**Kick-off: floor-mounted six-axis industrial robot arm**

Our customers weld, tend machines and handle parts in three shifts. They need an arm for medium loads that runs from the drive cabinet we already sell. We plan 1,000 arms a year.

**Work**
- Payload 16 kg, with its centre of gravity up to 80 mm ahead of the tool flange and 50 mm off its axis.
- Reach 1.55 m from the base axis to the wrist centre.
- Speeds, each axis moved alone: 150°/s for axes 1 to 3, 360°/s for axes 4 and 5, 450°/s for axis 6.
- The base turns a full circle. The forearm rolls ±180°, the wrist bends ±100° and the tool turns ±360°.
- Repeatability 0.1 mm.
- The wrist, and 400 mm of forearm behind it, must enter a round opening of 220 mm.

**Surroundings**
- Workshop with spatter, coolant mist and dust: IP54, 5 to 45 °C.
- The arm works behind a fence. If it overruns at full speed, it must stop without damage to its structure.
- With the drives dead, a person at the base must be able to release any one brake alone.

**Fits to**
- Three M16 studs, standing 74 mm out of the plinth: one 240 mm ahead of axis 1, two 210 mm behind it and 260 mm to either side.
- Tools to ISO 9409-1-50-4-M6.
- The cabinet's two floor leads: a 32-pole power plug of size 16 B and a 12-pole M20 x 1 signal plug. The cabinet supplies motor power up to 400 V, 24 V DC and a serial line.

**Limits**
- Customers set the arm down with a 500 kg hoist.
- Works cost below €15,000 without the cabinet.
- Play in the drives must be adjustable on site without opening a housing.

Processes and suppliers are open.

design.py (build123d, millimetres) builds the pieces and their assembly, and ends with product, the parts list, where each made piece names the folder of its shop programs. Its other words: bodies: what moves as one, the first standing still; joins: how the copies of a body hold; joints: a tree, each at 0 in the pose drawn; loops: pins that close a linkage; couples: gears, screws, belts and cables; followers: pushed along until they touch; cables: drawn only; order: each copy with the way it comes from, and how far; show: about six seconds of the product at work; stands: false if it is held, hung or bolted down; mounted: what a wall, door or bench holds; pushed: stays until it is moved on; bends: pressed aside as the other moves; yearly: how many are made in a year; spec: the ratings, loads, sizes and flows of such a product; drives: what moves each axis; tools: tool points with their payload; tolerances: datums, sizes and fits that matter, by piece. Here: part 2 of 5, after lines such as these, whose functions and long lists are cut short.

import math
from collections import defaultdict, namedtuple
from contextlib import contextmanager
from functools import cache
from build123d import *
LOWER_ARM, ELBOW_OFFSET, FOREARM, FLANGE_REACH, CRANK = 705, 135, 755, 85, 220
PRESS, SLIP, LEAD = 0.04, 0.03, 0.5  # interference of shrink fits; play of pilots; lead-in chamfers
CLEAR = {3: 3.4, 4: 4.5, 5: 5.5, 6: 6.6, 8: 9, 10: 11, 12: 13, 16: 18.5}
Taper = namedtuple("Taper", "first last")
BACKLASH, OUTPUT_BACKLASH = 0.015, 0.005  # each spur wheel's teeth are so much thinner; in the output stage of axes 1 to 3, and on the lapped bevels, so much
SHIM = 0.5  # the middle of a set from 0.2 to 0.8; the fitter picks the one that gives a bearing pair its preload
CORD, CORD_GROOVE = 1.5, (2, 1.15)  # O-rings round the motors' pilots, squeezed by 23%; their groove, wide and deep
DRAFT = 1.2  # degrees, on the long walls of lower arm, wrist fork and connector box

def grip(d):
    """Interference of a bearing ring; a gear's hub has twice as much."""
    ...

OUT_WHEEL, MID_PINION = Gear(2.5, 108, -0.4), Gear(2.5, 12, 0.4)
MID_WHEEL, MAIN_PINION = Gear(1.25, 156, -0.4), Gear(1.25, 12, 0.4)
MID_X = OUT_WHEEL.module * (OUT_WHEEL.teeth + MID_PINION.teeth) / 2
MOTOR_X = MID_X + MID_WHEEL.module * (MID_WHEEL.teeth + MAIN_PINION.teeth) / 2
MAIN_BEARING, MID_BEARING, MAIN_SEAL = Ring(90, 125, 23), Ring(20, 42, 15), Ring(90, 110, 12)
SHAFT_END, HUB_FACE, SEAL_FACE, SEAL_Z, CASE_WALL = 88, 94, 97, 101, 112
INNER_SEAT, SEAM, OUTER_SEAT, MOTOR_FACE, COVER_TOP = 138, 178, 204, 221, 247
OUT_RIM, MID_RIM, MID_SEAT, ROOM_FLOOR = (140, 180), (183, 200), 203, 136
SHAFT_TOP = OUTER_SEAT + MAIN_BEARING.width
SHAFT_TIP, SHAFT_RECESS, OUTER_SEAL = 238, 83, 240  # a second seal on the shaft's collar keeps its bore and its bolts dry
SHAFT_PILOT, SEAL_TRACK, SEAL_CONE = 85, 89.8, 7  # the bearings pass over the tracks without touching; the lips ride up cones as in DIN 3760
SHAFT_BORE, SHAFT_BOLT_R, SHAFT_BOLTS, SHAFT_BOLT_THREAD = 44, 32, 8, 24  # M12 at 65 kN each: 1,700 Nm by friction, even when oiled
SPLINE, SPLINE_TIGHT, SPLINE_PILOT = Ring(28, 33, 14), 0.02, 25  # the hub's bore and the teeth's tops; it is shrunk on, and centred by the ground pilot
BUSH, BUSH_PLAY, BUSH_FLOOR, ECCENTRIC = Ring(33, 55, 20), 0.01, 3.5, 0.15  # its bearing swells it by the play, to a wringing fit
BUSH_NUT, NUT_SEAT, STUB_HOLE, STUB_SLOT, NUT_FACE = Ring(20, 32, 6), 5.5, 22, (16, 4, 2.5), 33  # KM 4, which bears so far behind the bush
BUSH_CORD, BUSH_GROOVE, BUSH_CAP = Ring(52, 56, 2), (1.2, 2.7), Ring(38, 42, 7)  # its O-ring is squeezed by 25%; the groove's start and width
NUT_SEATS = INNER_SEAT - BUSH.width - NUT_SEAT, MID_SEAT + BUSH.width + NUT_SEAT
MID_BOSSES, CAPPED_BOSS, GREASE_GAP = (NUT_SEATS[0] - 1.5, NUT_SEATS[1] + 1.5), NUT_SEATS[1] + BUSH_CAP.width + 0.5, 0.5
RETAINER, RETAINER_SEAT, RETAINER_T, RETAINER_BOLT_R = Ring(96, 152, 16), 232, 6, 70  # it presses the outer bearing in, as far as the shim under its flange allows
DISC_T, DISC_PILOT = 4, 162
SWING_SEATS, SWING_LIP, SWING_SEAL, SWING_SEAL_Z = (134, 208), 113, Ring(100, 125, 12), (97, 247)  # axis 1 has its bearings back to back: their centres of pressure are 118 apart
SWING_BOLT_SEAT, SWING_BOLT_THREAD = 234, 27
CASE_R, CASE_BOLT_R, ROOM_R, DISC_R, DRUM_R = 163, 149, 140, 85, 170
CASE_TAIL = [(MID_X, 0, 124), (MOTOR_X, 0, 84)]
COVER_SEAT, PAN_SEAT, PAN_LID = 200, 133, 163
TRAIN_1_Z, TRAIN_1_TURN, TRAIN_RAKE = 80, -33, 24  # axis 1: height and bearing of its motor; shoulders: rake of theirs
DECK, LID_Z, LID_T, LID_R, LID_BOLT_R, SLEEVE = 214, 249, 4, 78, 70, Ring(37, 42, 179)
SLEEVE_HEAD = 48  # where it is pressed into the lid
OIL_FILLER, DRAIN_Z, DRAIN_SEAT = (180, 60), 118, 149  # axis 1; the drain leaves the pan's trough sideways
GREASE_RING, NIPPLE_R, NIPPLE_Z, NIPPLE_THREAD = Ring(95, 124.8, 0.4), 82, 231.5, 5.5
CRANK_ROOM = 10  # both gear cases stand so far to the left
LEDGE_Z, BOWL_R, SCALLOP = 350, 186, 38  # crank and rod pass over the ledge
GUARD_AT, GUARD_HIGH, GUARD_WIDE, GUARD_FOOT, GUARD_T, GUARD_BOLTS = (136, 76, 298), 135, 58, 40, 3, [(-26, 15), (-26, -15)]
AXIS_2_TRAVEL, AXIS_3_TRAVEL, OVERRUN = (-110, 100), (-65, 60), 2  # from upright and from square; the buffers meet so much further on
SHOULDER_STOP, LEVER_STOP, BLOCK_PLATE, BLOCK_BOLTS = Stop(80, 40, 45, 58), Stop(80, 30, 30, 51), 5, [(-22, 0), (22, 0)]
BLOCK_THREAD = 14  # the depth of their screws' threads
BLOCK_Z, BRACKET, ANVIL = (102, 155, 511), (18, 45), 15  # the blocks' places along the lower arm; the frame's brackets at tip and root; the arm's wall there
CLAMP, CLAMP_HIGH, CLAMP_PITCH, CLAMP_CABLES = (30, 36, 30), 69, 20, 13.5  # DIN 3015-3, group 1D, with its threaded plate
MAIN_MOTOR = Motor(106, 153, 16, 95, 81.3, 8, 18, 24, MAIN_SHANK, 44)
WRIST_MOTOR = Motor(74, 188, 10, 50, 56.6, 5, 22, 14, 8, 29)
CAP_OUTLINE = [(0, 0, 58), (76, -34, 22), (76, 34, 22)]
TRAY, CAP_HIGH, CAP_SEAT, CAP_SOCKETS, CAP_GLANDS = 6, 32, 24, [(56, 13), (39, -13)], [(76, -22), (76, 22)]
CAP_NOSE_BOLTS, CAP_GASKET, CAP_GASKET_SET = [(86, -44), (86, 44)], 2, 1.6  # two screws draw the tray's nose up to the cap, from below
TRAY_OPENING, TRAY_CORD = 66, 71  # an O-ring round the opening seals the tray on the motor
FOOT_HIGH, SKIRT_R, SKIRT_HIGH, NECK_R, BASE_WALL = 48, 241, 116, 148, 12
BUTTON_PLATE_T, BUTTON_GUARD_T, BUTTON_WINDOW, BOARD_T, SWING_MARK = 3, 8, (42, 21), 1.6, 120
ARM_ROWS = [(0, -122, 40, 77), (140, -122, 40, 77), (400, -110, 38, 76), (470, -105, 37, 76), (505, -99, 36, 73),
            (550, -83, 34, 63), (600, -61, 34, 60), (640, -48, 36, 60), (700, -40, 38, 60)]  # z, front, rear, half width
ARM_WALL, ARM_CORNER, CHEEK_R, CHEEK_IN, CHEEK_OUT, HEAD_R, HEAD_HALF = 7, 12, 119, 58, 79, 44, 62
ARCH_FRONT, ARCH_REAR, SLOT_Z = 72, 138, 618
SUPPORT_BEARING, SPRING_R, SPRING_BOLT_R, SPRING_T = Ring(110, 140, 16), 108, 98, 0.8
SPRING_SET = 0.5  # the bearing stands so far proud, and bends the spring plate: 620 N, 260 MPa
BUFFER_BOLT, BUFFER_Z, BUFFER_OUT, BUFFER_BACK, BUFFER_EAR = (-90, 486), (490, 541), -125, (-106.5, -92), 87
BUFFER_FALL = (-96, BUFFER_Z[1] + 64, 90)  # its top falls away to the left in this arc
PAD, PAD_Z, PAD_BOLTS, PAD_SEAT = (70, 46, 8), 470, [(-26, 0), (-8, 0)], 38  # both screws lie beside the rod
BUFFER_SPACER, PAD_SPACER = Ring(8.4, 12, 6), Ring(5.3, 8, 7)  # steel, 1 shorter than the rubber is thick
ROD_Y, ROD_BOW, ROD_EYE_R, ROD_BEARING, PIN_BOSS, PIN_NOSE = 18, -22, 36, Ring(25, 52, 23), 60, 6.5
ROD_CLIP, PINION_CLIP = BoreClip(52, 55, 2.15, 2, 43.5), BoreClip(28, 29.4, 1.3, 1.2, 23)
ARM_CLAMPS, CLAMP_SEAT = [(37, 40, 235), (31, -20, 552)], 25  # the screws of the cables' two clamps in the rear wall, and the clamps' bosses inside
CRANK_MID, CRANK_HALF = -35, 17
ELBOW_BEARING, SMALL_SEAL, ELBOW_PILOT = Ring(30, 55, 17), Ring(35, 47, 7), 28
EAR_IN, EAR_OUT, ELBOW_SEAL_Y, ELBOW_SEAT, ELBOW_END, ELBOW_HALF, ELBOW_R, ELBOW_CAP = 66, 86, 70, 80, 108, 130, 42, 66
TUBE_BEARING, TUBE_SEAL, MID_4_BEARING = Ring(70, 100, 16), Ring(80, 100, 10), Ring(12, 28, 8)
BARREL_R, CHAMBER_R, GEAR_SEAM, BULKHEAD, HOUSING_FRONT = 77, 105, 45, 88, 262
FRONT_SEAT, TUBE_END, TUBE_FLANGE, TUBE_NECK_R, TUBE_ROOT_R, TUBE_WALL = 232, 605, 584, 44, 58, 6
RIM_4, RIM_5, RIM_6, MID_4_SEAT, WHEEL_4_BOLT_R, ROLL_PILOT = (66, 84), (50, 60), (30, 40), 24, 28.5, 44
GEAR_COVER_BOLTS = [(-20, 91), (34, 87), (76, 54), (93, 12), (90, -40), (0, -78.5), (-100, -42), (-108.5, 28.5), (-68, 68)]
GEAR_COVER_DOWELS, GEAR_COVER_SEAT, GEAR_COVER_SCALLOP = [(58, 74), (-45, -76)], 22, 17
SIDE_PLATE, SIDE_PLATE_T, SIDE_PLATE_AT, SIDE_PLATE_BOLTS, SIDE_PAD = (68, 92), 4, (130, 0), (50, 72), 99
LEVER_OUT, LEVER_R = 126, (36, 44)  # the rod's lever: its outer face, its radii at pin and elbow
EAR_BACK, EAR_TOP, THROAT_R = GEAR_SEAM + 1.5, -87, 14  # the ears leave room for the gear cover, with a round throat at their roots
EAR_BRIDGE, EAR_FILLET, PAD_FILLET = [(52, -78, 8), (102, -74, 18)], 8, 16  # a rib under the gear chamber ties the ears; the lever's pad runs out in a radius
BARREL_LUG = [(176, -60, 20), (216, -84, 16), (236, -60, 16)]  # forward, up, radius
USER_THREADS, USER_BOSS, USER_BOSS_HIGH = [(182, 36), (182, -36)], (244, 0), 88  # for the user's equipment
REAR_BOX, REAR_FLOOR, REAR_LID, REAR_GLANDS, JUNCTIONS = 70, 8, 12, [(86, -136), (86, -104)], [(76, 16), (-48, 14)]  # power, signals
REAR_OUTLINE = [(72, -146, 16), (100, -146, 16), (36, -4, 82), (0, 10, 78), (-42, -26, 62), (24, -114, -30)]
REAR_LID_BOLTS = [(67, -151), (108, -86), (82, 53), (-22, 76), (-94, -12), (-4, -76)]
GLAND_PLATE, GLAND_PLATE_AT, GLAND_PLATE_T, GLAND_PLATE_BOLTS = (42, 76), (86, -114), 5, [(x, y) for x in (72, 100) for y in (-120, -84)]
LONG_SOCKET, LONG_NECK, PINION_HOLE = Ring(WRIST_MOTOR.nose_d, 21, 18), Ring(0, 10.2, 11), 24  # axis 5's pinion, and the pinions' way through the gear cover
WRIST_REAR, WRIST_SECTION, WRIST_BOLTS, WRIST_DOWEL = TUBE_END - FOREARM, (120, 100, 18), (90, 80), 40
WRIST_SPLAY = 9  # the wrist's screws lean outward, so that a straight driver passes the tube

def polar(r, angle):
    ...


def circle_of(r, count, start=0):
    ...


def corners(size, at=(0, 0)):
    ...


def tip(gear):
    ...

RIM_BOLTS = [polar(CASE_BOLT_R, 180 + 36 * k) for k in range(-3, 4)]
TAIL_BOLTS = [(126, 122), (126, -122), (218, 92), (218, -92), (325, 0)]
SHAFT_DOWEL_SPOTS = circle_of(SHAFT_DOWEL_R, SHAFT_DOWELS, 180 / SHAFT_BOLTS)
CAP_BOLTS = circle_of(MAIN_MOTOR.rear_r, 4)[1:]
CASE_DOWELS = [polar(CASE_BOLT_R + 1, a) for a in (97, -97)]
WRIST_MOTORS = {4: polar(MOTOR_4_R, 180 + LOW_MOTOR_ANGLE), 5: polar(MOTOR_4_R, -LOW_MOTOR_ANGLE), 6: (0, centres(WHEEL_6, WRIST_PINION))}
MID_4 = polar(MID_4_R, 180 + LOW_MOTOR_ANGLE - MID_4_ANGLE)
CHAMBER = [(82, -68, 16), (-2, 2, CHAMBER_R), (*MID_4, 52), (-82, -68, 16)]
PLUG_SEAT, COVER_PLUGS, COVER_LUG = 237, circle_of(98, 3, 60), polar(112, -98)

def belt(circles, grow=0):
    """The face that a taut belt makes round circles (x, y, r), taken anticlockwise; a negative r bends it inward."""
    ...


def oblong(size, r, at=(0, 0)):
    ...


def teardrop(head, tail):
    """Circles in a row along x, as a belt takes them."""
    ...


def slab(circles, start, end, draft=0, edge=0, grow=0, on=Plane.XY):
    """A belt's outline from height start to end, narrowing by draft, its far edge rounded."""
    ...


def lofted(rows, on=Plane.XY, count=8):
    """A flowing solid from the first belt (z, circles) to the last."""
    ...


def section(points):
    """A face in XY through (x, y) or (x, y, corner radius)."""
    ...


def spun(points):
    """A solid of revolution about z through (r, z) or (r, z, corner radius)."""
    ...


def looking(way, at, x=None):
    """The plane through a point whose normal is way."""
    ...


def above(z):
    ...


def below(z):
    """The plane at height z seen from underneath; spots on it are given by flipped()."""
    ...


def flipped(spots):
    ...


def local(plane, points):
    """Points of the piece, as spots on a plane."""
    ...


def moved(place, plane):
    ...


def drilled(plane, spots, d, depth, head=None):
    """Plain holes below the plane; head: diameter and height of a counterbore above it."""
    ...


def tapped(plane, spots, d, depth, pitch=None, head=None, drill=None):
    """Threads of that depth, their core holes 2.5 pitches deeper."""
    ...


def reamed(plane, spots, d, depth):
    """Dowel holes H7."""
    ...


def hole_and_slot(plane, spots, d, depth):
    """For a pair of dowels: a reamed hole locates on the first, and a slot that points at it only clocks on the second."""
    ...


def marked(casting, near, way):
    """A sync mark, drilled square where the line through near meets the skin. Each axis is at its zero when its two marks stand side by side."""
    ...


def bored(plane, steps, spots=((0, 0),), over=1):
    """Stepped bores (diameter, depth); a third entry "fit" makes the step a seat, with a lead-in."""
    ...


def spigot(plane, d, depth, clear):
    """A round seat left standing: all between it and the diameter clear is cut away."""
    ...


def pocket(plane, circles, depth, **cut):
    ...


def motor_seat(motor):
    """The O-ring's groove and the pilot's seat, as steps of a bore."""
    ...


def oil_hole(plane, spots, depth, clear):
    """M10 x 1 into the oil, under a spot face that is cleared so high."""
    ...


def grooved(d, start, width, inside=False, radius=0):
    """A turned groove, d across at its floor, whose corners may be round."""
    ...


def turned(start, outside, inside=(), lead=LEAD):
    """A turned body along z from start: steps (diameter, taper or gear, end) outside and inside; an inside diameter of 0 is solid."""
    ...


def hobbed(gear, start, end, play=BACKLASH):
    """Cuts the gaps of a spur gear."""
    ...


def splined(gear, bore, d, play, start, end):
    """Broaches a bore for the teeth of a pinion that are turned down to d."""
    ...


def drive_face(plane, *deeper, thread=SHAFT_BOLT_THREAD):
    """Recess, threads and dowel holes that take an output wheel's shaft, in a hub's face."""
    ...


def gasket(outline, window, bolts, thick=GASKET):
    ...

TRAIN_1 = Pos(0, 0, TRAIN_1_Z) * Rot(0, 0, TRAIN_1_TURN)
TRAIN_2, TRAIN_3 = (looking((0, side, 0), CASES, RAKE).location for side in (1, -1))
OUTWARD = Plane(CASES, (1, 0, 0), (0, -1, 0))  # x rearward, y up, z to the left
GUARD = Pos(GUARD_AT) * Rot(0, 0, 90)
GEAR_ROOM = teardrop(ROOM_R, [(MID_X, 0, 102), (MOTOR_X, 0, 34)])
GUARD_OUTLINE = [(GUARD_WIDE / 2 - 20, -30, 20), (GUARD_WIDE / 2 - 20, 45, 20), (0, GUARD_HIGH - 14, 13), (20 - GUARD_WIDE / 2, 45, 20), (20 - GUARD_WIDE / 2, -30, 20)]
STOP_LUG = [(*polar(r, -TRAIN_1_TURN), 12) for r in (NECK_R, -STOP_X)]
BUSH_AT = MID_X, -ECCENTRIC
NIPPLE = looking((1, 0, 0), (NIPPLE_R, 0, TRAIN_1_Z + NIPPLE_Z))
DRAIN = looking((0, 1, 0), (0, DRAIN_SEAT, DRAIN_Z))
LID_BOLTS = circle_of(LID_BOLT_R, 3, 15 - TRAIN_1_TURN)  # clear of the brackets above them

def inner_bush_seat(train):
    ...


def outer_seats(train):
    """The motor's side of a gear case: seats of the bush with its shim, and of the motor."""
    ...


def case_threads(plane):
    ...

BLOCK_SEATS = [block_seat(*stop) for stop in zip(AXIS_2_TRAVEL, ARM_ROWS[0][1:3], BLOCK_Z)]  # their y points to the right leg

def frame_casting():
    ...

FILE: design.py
def make_frame():
    with BuildPart() as frame:
        add(frame_casting())
        for train in (TRAIN_2, TRAIN_3):
            bored(moved(train, above(INNER_SEAT)), [(MAIN_BEARING.seat, MAIN_BEARING.width, "fit"), (MAIN_SEAL.outside, INNER_SEAT - SEAL_Z, "fit"), (MAIN_SEAL.bore + 6, INNER_SEAT - SEAL_FACE + 1)])
            inner_bush_seat(train)
            add(train * slab([(*BUSH_AT, NUT_FACE / 2)], NUT_SEATS[0], MID_BOSSES[0] - 1), mode=Mode.SUBTRACT)  # spot-faced backward through the hole
            case_threads(moved(train, above(SEAM)))
        bored(moved(TRAIN_1, above(LID_Z)), [(MAIN_BEARING.seat, LID_Z - SWING_SEATS[1] + GREASE_RING.width, "fit"), (SWING_LIP, LID_Z - MID_SEAT + 1)])
        tapped(NIPPLE, [(0, 0)], 6, NIPPLE_THREAD + 2.5, drill=NIPPLE_R - MAIN_BEARING.outside / 2 + 1)
        outer_seats(TRAIN_1)
        bored(moved(TRAIN_1, above(MID_BOSSES[1])), [(NUT_FACE, MID_BOSSES[1] - NUT_SEATS[1])], [BUSH_AT])
        case_threads(moved(TRAIN_1, below(SEAM)))
        tapped(moved(TRAIN_1, above(LID_Z)), LID_BOLTS, 6, 12)
        tapped(Plane(GUARD), GUARD_BOLTS, 5, 9)
        for seat in BLOCK_SEATS:
            tapped(seat, BLOCK_BOLTS, 6, BLOCK_THREAD)
        oil_hole(moved(TRAIN_1, above(DECK - 1)), [OIL_FILLER], 13, 3)
        marked(frame_casting(), OUTWARD.from_local_coords((CHEEK_R + 2, 0, -CASE_WALL)), (0, 1, 0))
    return frame.part


def make_cable_guard():
    """It holds the loop of the arm's cables beside the rod's path; z = 0 is the underside of its foot."""
    t, half = GUARD_T, GUARD_WIDE / 2
    with BuildPart() as guard:
        with BuildSketch(Plane.XZ):
            add(section([(-GUARD_FOOT, 0), (0, 0, 2 * t), (0, GUARD_HIGH), (-t, GUARD_HIGH), (-t, t, t), (-GUARD_FOOT, t)]))
        extrude(amount=half, both=True)
        with BuildSketch(Plane.YZ):
            add(belt(GUARD_OUTLINE))
        extrude(amount=-GUARD_FOOT, mode=Mode.INTERSECT)
        with BuildSketch():
            with Locations(GUARD_BOLTS):
                Circle(CLEAR[5] / 2)
        extrude(amount=t, mode=Mode.SUBTRACT)
        with BuildSketch(Plane.YZ):
            with Locations((0, CLAMP_HIGH)):
                Circle(CLEAR[6] / 2)
        extrude(amount=-t, mode=Mode.SUBTRACT)
    return guard.part


@cache
def gear_pan_casting():
    with BuildPart() as casting:
        add(spun([(0, SEAL_FACE), (NECK_R - 2, SEAL_FACE, 3), (DRUM_R - 9, 135, 90), (DRUM_R - 0.3, SEAM), (0, SEAM)]))
        add(slab(teardrop(DRUM_R, CASE_TAIL), SEAM, PAN_LID - 1, 4, 4))
        add(slab([(100, 0, 73), (MID_X, 0, 36)], PAN_LID + 1, MID_BOSSES[0], 3, 8))
        add(slab(STOP_LUG, PAN_LID + 1, 122, 3, 4))  # the rib that meets the stop pin, and is stronger than it
        add(slab([(0, 0, ROOM_R + 1), (MID_X, 0, 30)], SEAM + 1, ROOM_FLOOR, 2, 2), mode=Mode.SUBTRACT)  # oil room
        add(spun([(80, ROOM_FLOOR + 1), (82, 112, 5), (104, 112, 5), (116, ROOM_FLOOR + 1)]), mode=Mode.SUBTRACT)
        add(slab([(0, 0, 78)], ROOM_FLOOR - 1, SWING_SEATS[0] + 7, 10, 2))  # the shoulder behind the lower bearing
    return casting.part


def make_gear_pan():
    with BuildPart() as pan:
        add(gear_pan_casting())
        bored(below(SEAL_FACE), [(MAIN_BEARING.seat, SWING_SEATS[0] - SEAL_FACE, "fit"), (SWING_LIP, SWING_SEATS[0] + 8 - SEAL_FACE)])
        inner_bush_seat(Location())
        hole_and_slot(above(SEAM), CASE_DOWELS, 8, 11)
        drilled(below(PAN_SEAT), RIM_BOLTS, CLEAR[8], SEAM - PAN_SEAT + 1, (28, 40))
        drilled(below(PAN_LID), TAIL_BOLTS, CLEAR[8], SEAM - PAN_LID + 1, (15, 30))
        bored(below(MID_BOSSES[0]), [(BUSH_CAP.outside, NUT_SEATS[0] - MID_BOSSES[0])], flipped([BUSH_AT]), over=MID_BOSSES[0] - SEAL_FACE + 1)
        tapped(DRAIN, [(0, 0)], 10, 10, 1, (16, 10), DRAIN_SEAT - 100)
        marked(gear_pan_casting(), (*polar(NECK_R, SWING_MARK - TRAIN_1_TURN), SEAL_FACE + 6), (*polar(1, SWING_MARK - TRAIN_1_TURN), 0))
    return pan.part


DISC_SEAT = COVER_TOP - DISC_T


@cache
def shoulder_cover_casting():
    with BuildPart() as casting:
        add(spun([(0, SEAM), (CASE_R - 0.3, SEAM), (CASE_R - 2, 197, 22), (128, 230, 110), (DISC_R + 2, DISC_SEAT), (0, DISC_SEAT)]))  # dome
        add(slab(teardrop(CASE_R, CASE_TAIL), SEAM, COVER_SEAT - 4, 3, 4))
        add(slab([(70, 0, 112), (MID_X, 0, 103), (MOTOR_X, 0, 77), (MID_X, 0, 103)], SEAM + 10, DECK + 1, 8, 6, grow=3))  # platform over the first stage
        add(slab([(MOTOR_X, 0, 72)], COVER_SEAT, MOTOR_FACE, 3))
        add(slab([(MID_X, 0, 36)], COVER_SEAT, CAPPED_BOSS, 8, 4))
        add(slab([(*COVER_LUG, 19)], COVER_SEAT, COVER_TOP - 7, 12, 4))
        with BuildPart(mode=Mode.SUBTRACT):
            add(spun([(76, SEAM + 2), (124, SEAM + 2), (121, 218, 12), (92, 230, 4), (78, 222, 4)]))
            add(slab([(MID_X, 0, 42)], COVER_TOP, MID_SEAT - 3, 3), mode=Mode.SUBTRACT)
            add(slab(GEAR_ROOM, SEAM - 1, SEAM + 12, 3, 3))
            add(slab(teardrop(108, [(MID_X, 0, 101), (MOTOR_X, 0, 32)]), SEAM, MID_SEAT, 2, 2))
    return casting.part


def make_shoulder_cover():
    with BuildPart() as cover:
        add(shoulder_cover_casting())
        bored(below(MID_SEAT), [(MAIN_BEARING.light_seat, DISC_SEAT - MID_SEAT, "fit")])
        bored(above(DISC_SEAT), [(DISC_PILOT, DISC_SEAT - RETAINER_SEAT, "fit")])
        chamfer(cover.edges().filter_by(GeomType.CIRCLE).filter_by(lambda e: abs(e.radius - MAIN_BEARING.light_seat / 2) < 0.001).sort_by(Axis.Z)[-1], LEAD)
        tapped(above(RETAINER_SEAT), circle_of(RETAINER_BOLT_R, 6), 5, 11)
        outer_seats(Location())
        bored(above(CAPPED_BOSS), [(BUSH_CAP.outside, CAPPED_BOSS - NUT_SEATS[1], "fit")], [BUSH_AT])
        hole_and_slot(below(SEAM), CASE_DOWELS, 8, 11)
        drilled(above(COVER_SEAT + 2), RIM_BOLTS, CLEAR[8], 25, (SCALLOP, 32))
        drilled(above(COVER_SEAT + 2), CASE_DOWELS, CLEAR[6], 14, (SCALLOP - 8, 32))  # the dowels are driven out through these
        drilled(above(COVER_SEAT - 5), TAIL_BOLTS, CLEAR[8], 18, (20, 30))
        oil_hole(above(PLUG_SEAT), COVER_PLUGS, 12, 12)  # filler, level and vent
    return cover.part


def make_shoulder_disc():
    """It is pressed into the cover, over the retainer's screws."""
    with BuildPart() as disc:
        turned(DISC_SEAT - 6, [(DISC_PILOT + 2 * PRESS, DISC_SEAT), (2 * DISC_R, COVER_TOP)], [(RETAINER.outside + 3, DISC_SEAT + 1.5), (0, COVER_TOP)], 1)
    return disc.part


def make_bearing_retainer():
    """It carries the outer seal, and has two threads to jack it out by."""
    flange = RETAINER_SEAT + SHIM
    with BuildPart() as retainer:
        turned(SHAFT_TOP, [(MAIN_BEARING.outside - 2 * SLIP, flange), (RETAINER.outside, flange + RETAINER_T), (MAIN_SEAL.outside + 12, SHAFT_TOP + RETAINER.width)],
               [(MAIN_SEAL.outside, OUTER_SEAL), (RETAINER.bore, SHAFT_TOP + RETAINER.width)])
        drilled(above(flange + RETAINER_T), circle_of(RETAINER_BOLT_R, 6), CLEAR[5], RETAINER_T + 1)
        tapped(above(flange + RETAINER_T), circle_of(RETAINER_BOLT_R, 2, 90), 5, RETAINER_T + 2)
    return retainer.part


STUB_END, STUB_THREAD = -NUT_SEAT - BUSH_NUT.width, BUSH_NUT.width + 2.5


def eccentric_bush(greased):
    """z = 0 is its back, and its stub has an M20 x 1 thread. The bearing's seat lies off centre toward +y, as the slot for the key that turns it shows."""
    lip = BUSH.width - MID_BEARING.width
    with BuildPart() as bush:
        turned(STUB_END, [(BUSH_NUT.bore, 0), (BUSH.outside - BUSH_PLAY, BUSH.width)], [(0, BUSH_FLOOR), (BUSH.bore, lip), (MID_BEARING.seat - 2 * ECCENTRIC - 0.2, BUSH.width)])
        add(slab([(0, ECCENTRIC, MID_BEARING.seat / 2)], lip, BUSH.width), mode=Mode.SUBTRACT)
        grooved(BUSH_CORD.bore, *BUSH_GROOVE)
        grooved(MID_BEARING.outside + 0.6, lip, 1.2, True)  # relief for the wheel
        (long, wide, deep), end = STUB_SLOT, below(STUB_END)
        pocket(end, [(0, s * (long - wide) / 2, wide / 2) for s in (1, -1)], deep)
        if greased:
            tapped(end, [(0, 0)], 6, NIPPLE_THREAD + 2.5, drill=BUSH_FLOOR - STUB_END + 0.5)
    return bush.part


def make_eccentric_bush():
    return eccentric_bush(False)


def make_greased_bush():
    return eccentric_bush(True)


def make_sleeve_lid():
    with BuildPart() as lid:  # its spigot backs the upper seal
        turned(SWING_SEAL_Z[1] - LID_Z, [(SWING_SEAL.outside - 0.1, 0), (2 * LID_R, LID_T)], [(SLEEVE_HEAD - 2 * PRESS, LID_T)])
        drilled(above(LID_T), LID_BOLTS, CLEAR[6], LID_T + 1)
    return lid.part


def make_cable_sleeve():
    start, end = LID_T - SLEEVE.width, LID_T + 2
    with BuildPart() as sleeve:  # both mouths are flared
        turned(start, [(SLEEVE.outside, -2), (SLEEVE_HEAD, LID_T), (SLEEVE_HEAD + 5, end)],
               [(Taper(SLEEVE.bore + 2.4, SLEEVE.bore), start + 5), (SLEEVE.bore, end - 12), (Taper(SLEEVE.bore, SLEEVE.bore + 3), end - 5), (Taper(SLEEVE.bore + 3, SLEEVE_HEAD), end)], 0.4)
    return sleeve.part


# ---------------------------------------------------------------- main gear train
def wheel_hollows():
    """The two forged hollows that leave the output wheel's web."""
    middle = sum(OUT_RIM) / 2
    return [spun([(53, middle + s * 23), (56, middle + s * 8, 6), (115, middle + s * 8, 6), (118, middle + s * 23)]) for s in (1, -1)]

def output_wheel(outside, inside):
    """The wheel on the shaft of its axis; outside and inside: the steps that follow the pilot."""
    with BuildPart() as wheel:
        turned(SHAFT_END, [(SHAFT_PILOT, HUB_FACE + 1), *outside], inside)
        add(wheel_hollows(), mode=Mode.SUBTRACT)
        drilled(above(inside[0][1]), circle_of(SHAFT_BOLT_R, SHAFT_BOLTS), CLEAR[12], inside[0][1] - SHAFT_END + 1)
        reamed(below(SHAFT_END), flipped(SHAFT_DOWEL_SPOTS), 8 + SLIP, 11)
        hobbed(OUT_WHEEL, *OUT_RIM, OUTPUT_BACKLASH)
    return wheel.part


SHAFT_SHOULDER = MAIN_BEARING.bore + 8
SWING_TOP = SWING_SEATS[1] + MAIN_BEARING.width


def make_output_wheel():
    d = MAIN_BEARING.journal
    return output_wheel([(Taper(SHAFT_PILOT + 1, SEAL_TRACK), HUB_FACE + 1 + SEAL_CONE), (SEAL_TRACK, INNER_SEAT - MAIN_BEARING.width), (d, INNER_SEAT), (SHAFT_SHOULDER, OUT_RIM[0]), (OUT_WHEEL, OUT_RIM[1]),
                         (SHAFT_SHOULDER, OUTER_SEAT), (d, SHAFT_TOP), (SEAL_TRACK, SHAFT_TIP + 1 - SEAL_CONE), (Taper(SEAL_TRACK, SHAFT_PILOT + 0.4), SHAFT_TIP)],
                        [(SHAFT_BORE, SHAFT_TOP), (SHAFT_RECESS, SHAFT_TIP)])


def make_swing_wheel():
    """The output wheel of axis 1."""
    d, top = MAIN_BEARING.journal, SWING_TOP - 1
    return output_wheel([(d, ROOM_FLOOR), (SHAFT_SHOULDER, OUT_RIM[0]), (OUT_WHEEL, OUT_RIM[1]), (SHAFT_SHOULDER, OUTER_SEAT), (d, top)], [(SHAFT_BORE, SHAFT_TOP), (SHAFT_RECESS, top)])


def make_seal_ring():
    """It is shrunk on under the lower bearing of axis 1 and stands on the base."""
    d, top = SWING_SEAL.bore, SWING_SEATS[0] - MAIN_BEARING.width
    with BuildPart() as ring:
        turned(HUB_FACE, [(Taper(d - 5, d), HUB_FACE + SEAL_CONE), (d, top)], [(MAIN_BEARING.bore, top)])
    return ring.part


def make_clamp_ring():
    """The eight bolts draw it down on the upper bearing of axis 1, as far as its shim allows."""
    d, top = SWING_SEAL.bore, SWING_SEAL_Z[1] - 1
    with BuildPart() as ring:
        turned(SHAFT_TOP + SHIM, [(SHAFT_RECESS - SLIP, SWING_TOP), (d, top - SEAL_CONE), (Taper(d, d - 5), top)], [(SHAFT_BORE, SWING_BOLT_SEAT), (SHAFT_RECESS, top)])
        drilled(above(SWING_BOLT_SEAT), circle_of(SHAFT_BOLT_R, SHAFT_BOLTS), CLEAR[12], SWING_BOLT_SEAT - SHAFT_TOP + 1)
    return ring.part


SPLINE_SPAN = MID_RIM[0] - 2, MID_RIM[0] - 2 + SPLINE.width


def make_intermediate_shaft():
    d, w = MID_BEARING.journal, MID_BEARING.width
    with BuildPart() as shaft:
        turned(INNER_SEAT - w, [(d, INNER_SEAT), (MID_BEARING.bore + 5.5, OUT_RIM[0] - 1), (MID_PINION, SPLINE_SPAN[0]), (SPLINE.outside, SPLINE_SPAN[1]), (SPLINE_PILOT + grip(SPLINE_PILOT), MID_SEAT), (d, MID_SEAT + w)])
        hobbed(MID_PINION, OUT_RIM[0] - 1, SPLINE_SPAN[1], OUTPUT_BACKLASH)
    return shaft.part


def make_intermediate_wheel():
    """Its hub runs close under the bush, and so keeps the grease in the upper bearing of axis 1."""
    start, end = SPLINE_SPAN[0], MID_SEAT - GREASE_GAP
    with BuildPart() as wheel:
        turned(start, [(BUSH.outside, MID_RIM[0]), (MID_WHEEL, MID_RIM[1]), (BUSH.outside, end)], [(SPLINE.bore, SPLINE_SPAN[1] + 0.5), (SPLINE_PILOT - grip(SPLINE_PILOT), end)])
        drilled(above(MID_RIM[1]), circle_of(60, 10), 25, MID_RIM[1] - MID_RIM[0] + 1)
        splined(MID_PINION, SPLINE_PILOT, SPLINE.outside, OUTPUT_BACKLASH + SPLINE_TIGHT, start, end)
        hobbed(MID_WHEEL, *MID_RIM)
    return wheel.part


def shim(outside, bore, bolts=(), hole=0):
    with BuildPart() as ring:
        with BuildSketch():
            Circle(outside / 2 - 0.15)
            Circle(bore / 2, mode=Mode.SUBTRACT)
            for spot in bolts:
                with Locations(spot):
                    Circle(hole / 2, mode=Mode.SUBTRACT)
        extrude(amount=SHIM)
    return ring.part


def make_main_shim():
    return shim(RETAINER.outside + 6, MAIN_BEARING.outside + 0.3, circle_of(RETAINER_BOLT_R, 6), CLEAR[5])


def make_intermediate_shim():
    return shim(BUSH.outside - 1, BUSH_NUT.bore + 0.5)


def make_swing_shim():
    return shim(SHAFT_RECESS - 0.5, SHAFT_BORE, circle_of(SHAFT_BOLT_R, SHAFT_BOLTS), CLEAR[12])


def pinion(gear, motor, reach, face):
    """A motor pinion, pressed into the rotor; z = 0 is the motor's flange, and its teeth end at -reach."""
    with BuildPart() as part:
        neck = [(min(motor.shank + 1.5, tip(gear) - 4.6 * gear.module), -motor.nose)] * (reach - face > motor.nose)
        turned(-reach, [(gear, face - reach), *neck, (motor.shank, 2.5 * motor.shank - motor.nose)], lead=0.3)
        hobbed(gear, -reach, face - reach)
    return part.part


def make_main_pinion():
    return pinion(MAIN_PINION, MAIN_MOTOR, MOTOR_FACE - MID_RIM[0] + 1, MID_RIM[1] - MID_RIM[0] + 2)


def make_cap_tray():
    with BuildPart() as tray:
        with BuildSketch():
            add(belt(CAP_OUTLINE))
            Circle(TRAY_OPENING / 2, mode=Mode.SUBTRACT)
            with Locations(CAP_BOLTS + CAP_NOSE_BOLTS):
                Circle(CLEAR[5] / 2, mode=Mode.SUBTRACT)
        extrude(amount=TRAY)
        with BuildSketch():
            Circle(TRAY_CORD / 2 + CORD_GROOVE[0])
            Circle(TRAY_CORD / 2, mode=Mode.SUBTRACT)
        extrude(amount=CORD_GROOVE[1], mode=Mode.SUBTRACT)
        tapped(above(TRAY), CAP_GLANDS, 16, TRAY + 3.5, 1.5)
        tapped(above(TRAY), CAP_SOCKETS, 4, TRAY + 2)
    return tray.part


def make_cap_gasket():
    return gasket(CAP_OUTLINE, [(0, 0, 34), (62, -38, 10), (80, -22, 11), (80, 22, 11), (62, 38, 10)], CAP_BOLTS + CAP_NOSE_BOLTS, CAP_GASKET)


@cache
def motor_cap_casting():
    with BuildPart() as casting:
        add(slab(CAP_OUTLINE, 0, CAP_HIGH - 2, 2, 8))
        add(slab([(0, 0, 27)], CAP_HIGH - 3, CAP_HIGH, 25))
        with BuildPart(mode=Mode.SUBTRACT):
            add(slab(CAP_OUTLINE, -1, CAP_HIGH - 6, 2, 4, grow=-4.5))
            add([slab([(*polar(MAIN_MOTOR.rear_r, a), 8), (*polar(58, a), 8)], CAP_HIGH, -2, 2) for a in (90, 180, 270)], mode=Mode.SUBTRACT)
            add([slab([(x, y, 7), (x + 8, y + math.copysign(8, y), 7)], CAP_HIGH, -2, 2) for x, y in CAP_NOSE_BOLTS], mode=Mode.SUBTRACT)
    return casting.part


def make_motor_cap():
    with BuildPart() as cap:
        add(motor_cap_casting())
        drilled(above(CAP_SEAT), CAP_BOLTS, CLEAR[5], CAP_SEAT + 1, (10, 8))
        tapped(below(0), CAP_NOSE_BOLTS, 5, 14)
    return cap.part


# ---------------------------------------------------------------- lower arm, crank and rod
LEFTWARD = Plane.XZ  # x rearward, y along the arm, z to the left


def arm_side(y):
    """The plane at y that looks away from the arm's middle."""
    return looking((0, math.copysign(1, y), 0), (0, y, 0))


def on_side(y, spots):
    """That plane, and spots (x, z) on it."""
    return arm_side(y), local(arm_side(y), [(x, y, z) for x, z in spots])


def arm_body(rows, wall=0):
    """Front and rear wall fall away from the middle by the draft."""
    def outline(front, rear, half):
        y = half - ARM_CORNER
        inset = ARM_CORNER + y * math.tan(math.radians(DRAFT))
        return [circle for x, s in ((rear, 1), (front, -1)) for circle in ((x - s * inset, -s * y, ARM_CORNER), (x - s * 30, 0, 30), (x - s * inset, s * y, ARM_CORNER))]

    return Solid.make_loft([Pos(0, 0, z) * belt(outline(*row), -wall).outer_wire() for z, *row in rows], True)


LEVER_SEAT = looking((math.cos(math.radians(DRAFT)), math.sin(math.radians(DRAFT)), 0), (PAD_SEAT - 1 - LEVER_STOP.y * math.tan(math.radians(DRAFT)), LEVER_STOP.y, BLOCK_Z[2]), (0, 0, 1))
SLOT = [(-24, SLOT_Z, 18), (24, SLOT_Z, 18)]
ARM_HUB, CRANK_HUB, HUB_INSIDE = HUB_FACE - CRANK_ROOM, HUB_FACE + CRANK_ROOM, 52  # the arm's cables pass between its hub and the rod


@cache
def lower_arm_casting():
    across = Plane.YZ  # x across the arm, y along it, z rearward
    with BuildPart() as casting:
        add(arm_body(ARM_ROWS))
        add(slab(oblong((24, LEVER_STOP.long + 14), 6, (PAD_SEAT - 13, BLOCK_Z[2])), 0, -LEVER_STOP.y - LEVER_STOP.wide / 2, DRAFT, on=LEFTWARD))  # seat of the lever's buffer
        for side in (1, -1):
            add(slab([(0, LOWER_ARM, HEAD_R)], 0, side * HEAD_HALF, DRAFT, on=LEFTWARD))
            add(slab([(*BUFFER_BOLT, 15)], 0, side * (BUFFER_EAR - 7), DRAFT, on=LEFTWARD))
        add(arm_body([(-1, *ARM_ROWS[0][1:]), *ARM_ROWS[1:-1], (LOWER_ARM - 30, -42, 36, 59)], ARM_WALL), mode=Mode.SUBTRACT)
        for x, z in zip((ARM_ROWS[0][1] + ANVIL, CLAMP_SEAT, CLAMP_SEAT - 4), BLOCK_Z):  # the wall is thicker where a block meets it
            add(slab(oblong((SHOULDER_STOP.wide + 20, SHOULDER_STOP.long + 20), 10, (SHOULDER_STOP.y, z)), x, x + math.copysign(20, x), on=across) & arm_body(ARM_ROWS, ARM_WALL / 2))
        add(slab([(x + 4, z, ANVIL) for x, z in zip(BUFFER_BACK, BUFFER_Z)], -CHEEK_OUT, CHEEK_OUT, on=LEFTWARD) & arm_body(ARM_ROWS, ARM_WALL / 2))  # and behind the buffer
        for side in (1, -1):
            add(slab([(0, 0, CHEEK_R), (ARM_ROWS[0][1] + 31, 16, 29)], side * CHEEK_IN, side * CHEEK_OUT, 1.5, 7, on=LEFTWARD))
            add(slab([(*BUFFER_BOLT, 12)], side * 70, side * 60, 3, on=LEFTWARD))
        add(slab([(0, 0, 60)], 1 - CHEEK_OUT, -ARM_HUB, 20, on=LEFTWARD))
        for high, drop, start, end in ((ARCH_FRONT, 52, -130, -90), (ARCH_REAR, 34, 20, 60)):
            add(slab([(0, high - 30, 30), (20 - CHEEK_IN, high - drop, 19.5), (20 - CHEEK_IN, -40, 19.5), (CHEEK_IN - 20, -40, 19.5), (CHEEK_IN - 20, high - drop, 19.5)], start, end, on=across), mode=Mode.SUBTRACT)
        add(slab([(0, 0, 56)], -1 - CHEEK_IN, -HUB_INSIDE, 15, 3, on=LEFTWARD))
        add(slab([(0, 0, SHAFT_BORE / 2)], 1 - HUB_INSIDE, HUB_FACE - SHAFT_END - ARM_HUB - 1, on=LEFTWARD), mode=Mode.SUBTRACT)  # cored, and opened by the recess
        add(slab(SLOT, -80, 60, on=across), mode=Mode.SUBTRACT)  # the harness leaves here
        add([slab(oblong((CLAMP[1] + 2, CLAMP[0] + 2), 4, spot), CLAMP_SEAT, x, on=across) for x, *spot in ARM_CLAMPS])
        add(slab(oblong((PAD[0], PAD[1] + 4), 5, (0, PAD_Z)), 26, PAD_SEAT, on=across))
    return casting.part


def make_lower_arm():
    with BuildPart() as arm:
        add(lower_arm_casting())
        drive_face(arm_side(ARM_HUB))
        bored(arm_side(-CHEEK_OUT), [(SUPPORT_BEARING.outside + SLIP, SUPPORT_BEARING.width, "fit"), (132, CHEEK_OUT - CHEEK_IN + 1)])  # this bearing floats
        tapped(arm_side(-CHEEK_OUT), circle_of(SPRING_BOLT_R, 12, 15), 6, 12)
        for side in (1, -1):
            plane, spots = on_side(side * HEAD_HALF, [(0, LOWER_ARM)])
            bored(plane, [(ELBOW_PILOT, 25, "fit")], spots)
            tapped(plane.offset(-25), spots, 12, 22)
            tapped(*on_side(side * (BUFFER_EAR - 7), [BUFFER_BOLT]), 8, 14)
        tapped(looking((1, 0, 0), (PAD_SEAT, 0, PAD_Z)), PAD_BOLTS, 5, 10)
        tapped(LEVER_SEAT, BLOCK_BOLTS, 6, BLOCK_THREAD, drill=18)
        for x, *spot in ARM_CLAMPS:
            drilled(looking((1, 0, 0), (x, 0, 0)), [spot], CLEAR[6], x - CLAMP_SEAT + 1, (14, 5))
        marked(lower_arm_casting(), (CHEEK_R, CHEEK_OUT - 10, 0), (1, 0, 0))
        marked(lower_arm_casting(), (HEAD_R, 4 - HEAD_HALF, LOWER_ARM), (1, 0, 0))
    return arm.part


def make_spring_plate():
    """It presses the support bearing against the crank's shoulder; it is drawn flat, as it is made."""
    with BuildPart() as plate:
        with BuildSketch():
            Circle(SPRING_R)
            Circle(SUPPORT_BEARING.outside / 2 - 5, mode=Mode.SUBTRACT)
            with Locations(circle_of(SPRING_BOLT_R, 12, 15)):
                Circle(CLEAR[6] / 2, mode=Mode.SUBTRACT)
        extrude(amount=SPRING_T)
    return plate.part


CRANK_PIN_FACE = ROD_Y - ROD_BEARING.width / 2


@cache
def crank_casting():
    outline = [(0, 0, 62), (114, -20, 46), (CRANK, 0, 31), (128, 112, -104)]
    with BuildPart() as casting:
        for side in (1, -1):
            add(slab(outline, -CRANK_MID, -CRANK_MID + side * CRANK_HALF, 3, 5, on=LEFTWARD))
        add(slab([(0, 0, 60.5)], -CRANK_MID, CRANK_HUB, 2, on=LEFTWARD))
        add(slab([(CRANK, 0, 30.5)], -CRANK_MID, PIN_BOSS - CRANK_PIN_FACE, 2, on=LEFTWARD))
        add(slab([(CRANK, 0, 30.5)], -CRANK_MID, PIN_NOSE - CRANK_PIN_FACE, 2, 4, on=LEFTWARD))
        add(slab([(CRANK, 0, 18)], PIN_NOSE + 1 - CRANK_PIN_FACE, -CRANK_PIN_FACE, 10, on=LEFTWARD))
    return casting.part


def make_crank():
    with BuildPart() as crank:
        add(crank_casting())
        spigot(arm_side(-CRANK_HUB), SUPPORT_BEARING.journal, CRANK_HUB - CHEEK_OUT + SUPPORT_BEARING.width - SPRING_SET, 130)
        drive_face(arm_side(-CRANK_HUB), (SHAFT_BORE, CRANK_HUB + CRANK_MID + CRANK_HALF + 1))
        bored(arm_side(CRANK_PIN_FACE - PIN_BOSS), [(ROD_BEARING.journal - PRESS, PIN_BOSS + 1, "fit")], [(CRANK, 0)])
    return crank.part


ROD_ROWS = [(26, 0, 17, 8), (70, 0, 14, 15), (135, 0, 13, 16), (165, -4, 13, 16), (235, ROD_BOW + 4, 13, 16), (265, ROD_BOW, 13, 16), (425, ROD_BOW, 13, 16),
            (450, ROD_BOW + 4, 13, 16), (515, -4, 14, 16), (545, 0, 15, 16), (635, 0, 19, 15), (679, 0, 20, 8)]  # z, bow, half depth, half width
ROD_FACE = ROD_BEARING.width / 2 + 5
ROD_GROOVE = ROD_BEARING.width / 2 - ROD_FACE


@cache
def rod_casting():
    outline = lambda x, deep, wide: [(x + s * (deep - 5 - 1.5 * abs(t)), t * (wide - 5), 5) for s, t in ((1, -1), (1, 0), (1, 1), (-1, 1), (-1, 0), (-1, -1))]
    with BuildPart() as casting:
        add(Solid.make_loft([Pos(0, 0, z) * belt(outline(*row)).outer_wire() for z, *row in ROD_ROWS], True))
        for z, side in ((0, 1), (LOWER_ARM, -1)):
            add(slab([(0, z, ROD_EYE_R)], 0, side * ROD_FACE, 3, on=LEFTWARD))
            add(slab([(0, z, ROD_EYE_R)], 0, -side * 15, 3, 3, on=LEFTWARD))
    return casting.part


def make_rod():
    with BuildPart() as rod:
        add(rod_casting())
        for z, side in ((0, -1), (LOWER_ARM, 1)):
            plane, spots = on_side(side * ROD_FACE, [(0, z)])
            bored(plane, [(ROD_BEARING.seat, ROD_FACE + ROD_BEARING.width / 2, "fit"), (46, ROD_FACE + 15.5)], spots)
            add(slab([(*spots[0], ROD_CLIP.groove / 2)], ROD_GROOVE, ROD_GROOVE + ROD_CLIP.width, on=plane), mode=Mode.SUBTRACT)  # a circlip shuts the bearing in
    return rod.part


ROD_PIN = ROD_BEARING.width + PIN_BOSS - 1


def make_rod_pin():
    """z = 0 is the face of its head on the bearing."""
    with BuildPart() as pin:
        turned(-6, [(44, -1), (32, 0), (ROD_BEARING.journal, ROD_PIN)], lead=0.6)
        tapped(above(ROD_PIN), [(0, 0)], 8, 14)
    return pin.part


def make_pin_washer():
    with BuildPart() as washer:
        turned(0, [(50, 4)], [(CLEAR[8], 4)], 1)
    return washer.part


def buffer_moulding():
    (low, high), inner = BUFFER_Z, BUFFER_EAR - 7
    bar = [(BUFFER_OUT + 5, low + 5, 5), (BUFFER_BACK[0], low + 3, 3), (BUFFER_BACK[1], high - 4, 4), (BUFFER_OUT + 11, high - 8, 8)]
    with BuildPart() as buffer:
        for side in (1, -1):
            add(slab(bar, 0, side * (BUFFER_EAR - 1), 0, 2.5, on=LEFTWARD))
            add(slab([(*BUFFER_BOLT, 13), (-111, low + 16, 9)], side * inner, side * BUFFER_EAR, on=LEFTWARD))
        add(slab([(BUFFER_OUT - 143, 0, 150)], low - 1, high + 1), mode=Mode.SUBTRACT)  # saddle for the barrel
        add(slab([BUFFER_FALL], BUFFER_OUT - 1, 0, on=Plane.YZ), mode=Mode.SUBTRACT)
        add(slab([(*BUFFER_BOLT, 15)], -inner, inner, on=LEFTWARD), mode=Mode.SUBTRACT)
    return buffer.part


def make_buffer():
    """The lug under the barrel meets it just beyond the end of axis 3's travel; polyurethane, 90 Shore A."""
    with BuildPart() as buffer:
        add(buffer_moulding())
        add(slab([(*BUFFER_BOLT, BUFFER_SPACER.outside / 2)], -100, 100, on=LEFTWARD), mode=Mode.SUBTRACT)
    return buffer.part


def make_stop_pad():
    """It shields the rod from the arm, should a buffer of axis 3 be crushed."""
    with BuildPart() as pad:
        with BuildSketch():
            RectangleRounded(*PAD[:2], 5)
            with Locations(PAD_BOLTS):
                Circle(PAD_SPACER.outside / 2, mode=Mode.SUBTRACT)
        extrude(amount=PAD[2])
    return pad.part


def make_elbow_shaft():
    """z is the distance from the arm's middle; its outer end has an M30 x 1.5 thread."""
    with BuildPart() as shaft:
        turned(HEAD_HALF - 24, [(ELBOW_PILOT + PRESS, HEAD_HALF), (SMALL_SEAL.bore, ELBOW_SEAT - 0.5), (ELBOW_BEARING.bore, ELBOW_END)], [(CLEAR[12], ELBOW_END)], 1)
    return shaft.part


def make_elbow_cap():
    with BuildPart() as cap:
        turned(ELBOW_HALF - 7, [(ELBOW_CAP + 2 * PRESS, ELBOW_HALF), (2 * ELBOW_R - 2, ELBOW_HALF + 4)], [(ELBOW_CAP - 8, ELBOW_HALF), (0, ELBOW_HALF + 4)], 1)
    return cap.part


# ---------------------------------------------------------------- upper arm
SIDEWAYS = looking((-1, 0, 0), (0, 0, 0), (0, 0, 1))  # x forward, y up, z to the right
LEVER_FACE = ROD_Y + ROD_BEARING.width / 2
OPENED = math.radians(AXIS_3_TRAVEL[1] + OVERRUN)  # there the lever's flat lies on its buffer
LEVER_PAD = looking((0, -math.sin(OPENED), math.cos(OPENED)), (-LEVER_STOP.y - 2, -ELBOW_OFFSET, -CRANK))
LEVER_FLAT = round(CRANK * math.cos(OPENED) - LEVER_SEAT.origin.X - LEVER_STOP.high)  # from its pin


def flank(x, spots=((0, 0),)):
    """The plane at x that looks away from the middle, and spots (forward, up) on it."""
    plane = looking((math.copysign(1, x), 0, 0), (x, 0, 0))
    return plane, local(plane, [(x, up, forward) for forward, up in spots])


CHAMBER_NECK = [(42, -48, 14), (0, 0, BARREL_R - 3), (-30, 0, 46), (-42, -48, 14)]
COVER_ROOM = [(EAR_BACK - THROAT_R, EAR_TOP + 2, THROAT_R), (EAR_BACK - 5, 0, 5), (-75, 0, 5), (-75, EAR_TOP + 5, 5), (-6, EAR_TOP - 30, -30)]
UPPER_ROOM = [(54, -38, 26), (0, 4, 74), (*MID_4, 40), (-54, -38, 26), (0, 0, 69)]


@cache
def arm_housing_casting():
    low = -ELBOW_OFFSET
    with BuildPart() as casting:
        for side, front, belly in ((-1, [(USER_BOSS[0] - 1, -2, 11), (192, 4, -30)], []), (1, [(172, -2, 14)], [(84, -72, 88)])):
            add(slab([*front, (45, -45, 16), (0, low - 4, 50), (62, low + 6, 57), *belly], side * EAR_IN, side * EAR_OUT, 0, 8, on=SIDEWAYS))  # ear
            add(slab([(0, low, ELBOW_R - 2), (56, low + 4, 32), (108, -76, 24), (62, -72, 18)], side * (EAR_OUT - 9), side * (EAR_OUT + 9), 20, 7, on=SIDEWAYS))
            add(slab([(0, low, ELBOW_R + 1)], side * (EAR_IN + 2), side * ELBOW_HALF, 1, on=SIDEWAYS))
        add(slab(EAR_BRIDGE, -EAR_IN, EAR_IN, on=SIDEWAYS))
        fillet([e for face in casting.faces().filter_by(Axis.X) if abs(face.center().X) < EAR_IN + 1 for wire in face.inner_wires() for e in wire.edges()], EAR_FILLET)
        add(slab([(-CRANK, low, LEVER_R[0]), (0, low - 4, LEVER_R[1])], EAR_IN + 1, LEVER_OUT, 0, 6, on=SIDEWAYS))  # lever for the rod
        add(slab([(0, low - 4, LEVER_R[1] + 5), (44, low, 50), (104, -74, 24), (62, -72, 18)], EAR_IN + 2, LEVER_OUT - 2, 0, 9, on=SIDEWAYS))  # its root in the gear chamber
        add(slab(COVER_ROOM, -ELBOW_HALF, ELBOW_HALF, on=SIDEWAYS), mode=Mode.SUBTRACT)  # room for the gear cover
        add(spun([(0, 80), (BARREL_R + 2, 80), (BARREL_R, 200), (BARREL_R, HOUSING_FRONT, 2), (0, HOUSING_FRONT)]))  # barrel
        add(lofted([(GEAR_SEAM, CHAMBER), (BULKHEAD + 4, CHAMBER), (BULKHEAD + 22, CHAMBER), (BULKHEAD + 26, CHAMBER_NECK), (140, CHAMBER_NECK)]))  # gear chamber
        add(lofted([(GEAR_SEAM + 24, [(-34, 56, 40), (-52, 38, 40)]), (184, [(-34, 58, 34), (-52, 38, 34)]), (190, [(-28, 44, 14), (-40, 30, 14)])]))  # shoulder on the upper right
        add(slab([(-CRANK, low, 33)], EAR_IN + 2, LEVER_FACE + PIN_NOSE, 0, 4, on=SIDEWAYS))
        add(slab([(-CRANK, low, 18)], LEVER_FACE + PIN_NOSE + 1, LEVER_FACE, 10, on=SIDEWAYS))
        pad, foot, toe = oblong((LEVER_STOP.wide + 3, LEVER_STOP.long), 4), -EAR_IN - 1 - LEVER_PAD.origin.X, LEVER_STOP.long / 2 + PAD_FILLET
        add(slab([pad[0], (foot + PAD_FILLET, toe, -PAD_FILLET), (foot - 4, toe + 2, 4), *pad[2:]], 0, LEVER_FLAT, 0, 3, on=LEVER_PAD))
        add(slab(BARREL_LUG, -25, 25, on=SIDEWAYS))
        add(slab(oblong((SIDE_PLATE[0] + 4, SIDE_PLATE[1]), 11, (SIDE_PLATE_AT[0] + 2, 0)), -55, -SIDE_PAD, 4, grow=4, on=SIDEWAYS))
        add([slab([(x, y, 11), (x - 22, y, 11)], -55, -SIDE_PAD, 4, grow=2, on=SIDEWAYS) for x, y in USER_THREADS])
        add(slab([(*USER_BOSS, 13)], -55, -USER_BOSS_HIGH, 6, on=SIDEWAYS))
        add(slab(UPPER_ROOM, GEAR_SEAM - 1, BULKHEAD - 2, 0, 3), mode=Mode.SUBTRACT)
        add(spun([(0, 112), (64, 112, 5), (67, 130), (66, 214, 8), (48, 226), (0, 226)]), mode=Mode.SUBTRACT)
        wider = slab([(70, -56, 16), (-2, 2, CHAMBER_R - 13), (*MID_4, 39), (-70, -56, 16)], GEAR_SEAM + 23, BULKHEAD + 5, 0, 5)  # behind the threads
        add(wider.cut(slab([(0, 0, 62), (*MID_4, 23)], BULKHEAD - 2, BULKHEAD + 6)), mode=Mode.SUBTRACT)
    return casting.part


def make_arm_housing():
    d, w = TUBE_BEARING.alloy_seat, TUBE_BEARING.width
    with BuildPart() as housing:
        add(arm_housing_casting())
        bored(above(HOUSING_FRONT), [(d, HOUSING_FRONT - FRONT_SEAT, "fit"), (TUBE_BEARING.outside - 10, HOUSING_FRONT - 222)])
        bored(below(BULKHEAD - 2), [(d, w + 2 + SHIM, "fit"), (TUBE_BEARING.outside - 10, 28)])
        bored(below(BULKHEAD - 2), [(MID_4_BEARING.alloy_seat, MID_4_BEARING.width + 2, "fit"), (21, 11)], flipped([MID_4]))
        tapped(below(GEAR_SEAM), flipped(GEAR_COVER_BOLTS), 6, 14)
        reamed(below(GEAR_SEAM), flipped(GEAR_COVER_DOWELS), 6, 9)
        for side in (1, -1):
            plane, spots = flank(side * ELBOW_HALF, [(0, -ELBOW_OFFSET)])
            bored(plane, [(ELBOW_CAP, 8, "fit"), (ELBOW_BEARING.alloy_seat, ELBOW_HALF - ELBOW_SEAT, "fit"), (SMALL_SEAL.outside, ELBOW_HALF - ELBOW_SEAL_Y, "fit"), (40, ELBOW_HALF - EAR_IN + 1)], spots)
        plane, spots = flank(-LEVER_OUT, [(-CRANK, -ELBOW_OFFSET)])
        bored(plane, [(52, LEVER_OUT - LEVER_FACE - PIN_BOSS), (ROD_BEARING.journal - PRESS, LEVER_OUT - LEVER_FACE + 1, "fit")], spots)
        tapped(*flank(SIDE_PAD, corners(SIDE_PLATE_BOLTS, SIDE_PLATE_AT)), 5, 11)
        tapped(*flank(SIDE_PAD, USER_THREADS), 6, 12)
        tapped(*flank(USER_BOSS_HIGH, [USER_BOSS]), 6, 12)
        marked(arm_housing_casting(), (EAR_IN + 4, -ELBOW_OFFSET, -50), (0, 0, 1))
        marked(arm_housing_casting(), (-BARREL_R, 0, HOUSING_FRONT - 5), (1, 0, 0))
    return housing.part


def make_tube_shim():
    return shim(TUBE_BEARING.outside, TUBE_BEARING.outside - 11)


def make_side_plate():
    with BuildPart() as plate:
        with BuildSketch():
            RectangleRounded(*SIDE_PLATE, 9)
            with Locations(corners(SIDE_PLATE_BOLTS)):
                Circle(CLEAR[5] / 2, mode=Mode.SUBTRACT)
        extrude(amount=SIDE_PLATE_T)
    return plate.part


def wrist_motor_bolts(axis):
    return corners((WRIST_MOTOR.bolt_square,) * 2, WRIST_MOTORS[axis])


GEAR_COVER_PLUGS = [(0, -50), (-51, 42)]  # drain and filler


@cache
def gear_cover_casting():
    with BuildPart() as casting:
        add(slab(CHAMBER, GEAR_SEAM, 2, 2, 13))
        add([slab(oblong((WRIST_MOTOR.side + 3,) * 2, 10, at), GEAR_COVER_SEAT, 0, 3) for at in WRIST_MOTORS.values()])
        with BuildPart(mode=Mode.SUBTRACT):
            add(slab(UPPER_ROOM, GEAR_SEAM + 1, 16, 2, 3))
            add(slab([(*MID_4, 21)], 10, MID_4_SEAT + 1, 5), mode=Mode.SUBTRACT)
            add(slab([(*GEAR_COVER_BOLTS[7], 12)], 10, GEAR_COVER_SEAT + 5, 3, 2), mode=Mode.SUBTRACT)  # a boss round the nearest screw's seat
    return casting.part

def make_gear_cover():
    with BuildPart() as cover:
        add(gear_cover_casting())
        bored(above(MID_4_SEAT + 1), [(MID_4_BEARING.alloy_seat, MID_4_BEARING.width + 1 + SHIM, "fit"), (21, 11)], [MID_4])
        hole_and_slot(above(GEAR_SEAM), GEAR_COVER_DOWELS[::-1], 6, 9)  # the hole lies nearer to the bearing
        bored(below(0), [*motor_seat(WRIST_MOTOR), (PINION_HOLE, GEAR_SEAM - 18)], flipped(WRIST_MOTORS.values()))
        tapped(below(0), flipped([spot for axis in WRIST_MOTORS for spot in wrist_motor_bolts(axis)]), WRIST_MOTOR.bolt, 11)
        upper, lower = (flipped(spot for spot in GEAR_COVER_BOLTS if side * spot[1] > 0) for side in (1, -1))
        for x, y in upper:  # these screws lie in scallops
            pocket(below(0), [(x, y, GEAR_COVER_SCALLOP / 2), (1.15 * x, 1.15 * y, GEAR_COVER_SCALLOP / 2 + 2)], GEAR_COVER_SEAT)
        for spots, head in ((upper, None), (lower, (13, GEAR_COVER_SEAT + 1))):
            drilled(below(GEAR_COVER_SEAT), spots, CLEAR[6], GEAR_SEAM - GEAR_COVER_SEAT + 1, head)
        oil_hole(below(3), flipped(GEAR_COVER_PLUGS), 15, 4)
    return cover.part


REAR_BOX_BOLTS = [(x + s * WRIST_MOTOR.rear_r, y) for x, y in WRIST_MOTORS.values() for s in (1, -1)]


@cache
def rear_box_casting():
    """z = 0 lies on the motors' ends."""
    with BuildPart() as casting:
        add(slab(REAR_OUTLINE, -REAR_BOX, 0, 1.5, 9))
        with BuildPart(mode=Mode.SUBTRACT):
            add(slab(REAR_OUTLINE, -REAR_BOX - 1, -REAR_FLOOR, 1.5, 4, grow=-4.5))
            add([slab([(*spot, 9.5)], 0, -REAR_BOX - 2, 1.5) for spot in REAR_LID_BOLTS], mode=Mode.SUBTRACT)
    return casting.part


def make_rear_box():
    with BuildPart() as box:
        add(rear_box_casting())
        tapped(below(-REAR_BOX), flipped(REAR_LID_BOLTS), 5, 12)
        bored(above(0), [(2 * WRIST_MOTOR.rear_r - 12, 9)], WRIST_MOTORS.values())
        drilled(above(0), REAR_BOX_BOLTS, CLEAR[5], 9)
        bored(above(0), [(21, REAR_FLOOR + 1)], REAR_GLANDS)
        tapped(above(0), JUNCTIONS + GLAND_PLATE_BOLTS, 4, REAR_FLOOR + 2)
    return box.part


def make_gland_plate():
    with BuildPart() as plate:
        with BuildSketch():
            with Locations(GLAND_PLATE_AT):
                RectangleRounded(*GLAND_PLATE, 7)
        extrude(amount=GLAND_PLATE_T)
        drilled(above(GLAND_PLATE_T), GLAND_PLATE_BOLTS, CLEAR[4], GLAND_PLATE_T + 1)
        tapped(above(GLAND_PLATE_T), REAR_GLANDS, 20, GLAND_PLATE_T + 3.5, 1.5)
    return plate.part


LID_DOME = [(36, -4, 66), (0, 6, 62), (-38, -22, 46)]


@cache
def rear_lid_casting():
    with BuildPart() as casting:
        add(slab(REAR_OUTLINE, 0, -REAR_LID, 3, 9))
        add(slab(LID_DOME, 2 - REAR_LID, -REAR_LID - 4, 35, 3))
        add(slab(LID_DOME, 1, 2 - REAR_LID, 20, 3, grow=-2), mode=Mode.SUBTRACT)
    return casting.part


def make_rear_lid():
    with BuildPart() as lid:
        add(rear_lid_casting())
        drilled(below(-5), flipped(REAR_LID_BOLTS), CLEAR[5], 6, (10, 14))
    return lid.part


def make_lid_gasket():
    return gasket(REAR_OUTLINE, [(x, y, r - 14) for x, y, r in REAR_OUTLINE], REAR_LID_BOLTS)


TUBE_COLLAR, WRIST_SEAT = HOUSING_FRONT + 1, TUBE_END - 14
WRIST_GRIP = (TUBE_END - WRIST_SEAT) / math.cos(math.radians(WRIST_SPLAY))
WRIST_SCREWS = [looking((0, math.copysign(math.tan(math.radians(WRIST_SPLAY)), y), -1), (x, y, WRIST_SEAT)) for x, y in corners(WRIST_BOLTS)]  # the planes under their heads
TUBE_JOURNAL = [(TUBE_BEARING.journal, FRONT_SEAT + TUBE_BEARING.width), (TUBE_SEAL.bore, TUBE_COLLAR + 2)]


def tube_room():
    return spun([(0, BULKHEAD - 5), (19, BULKHEAD - 5), (19, 110), (27, 120), (27, TUBE_COLLAR + 5, 20), (TUBE_ROOT_R - TUBE_WALL - 1, 300, 20),
                 (TUBE_NECK_R - TUBE_WALL, 554, 10), (13, 580), (13, TUBE_END + 5), (0, TUBE_END + 5)])


@cache
def tube_casting():
    """The part that stays as cast: collar, cone and wrist flange."""
    with BuildPart() as casting:
        add(spun([(0, TUBE_COLLAR), (BARREL_R, TUBE_COLLAR), (BARREL_R - 1, 284, 14), (TUBE_ROOT_R, 293, 8), (TUBE_NECK_R + 1.5, TUBE_FLANGE - 22, 20), (TUBE_NECK_R - 2, TUBE_FLANGE - 8, 8), (TUBE_NECK_R + 3, TUBE_FLANGE + 2), (0, TUBE_FLANGE + 2)]))
        add(slab(oblong(WRIST_SECTION[:2], WRIST_SECTION[2]), TUBE_END, TUBE_FLANGE, 0, 12))
    return casting.part
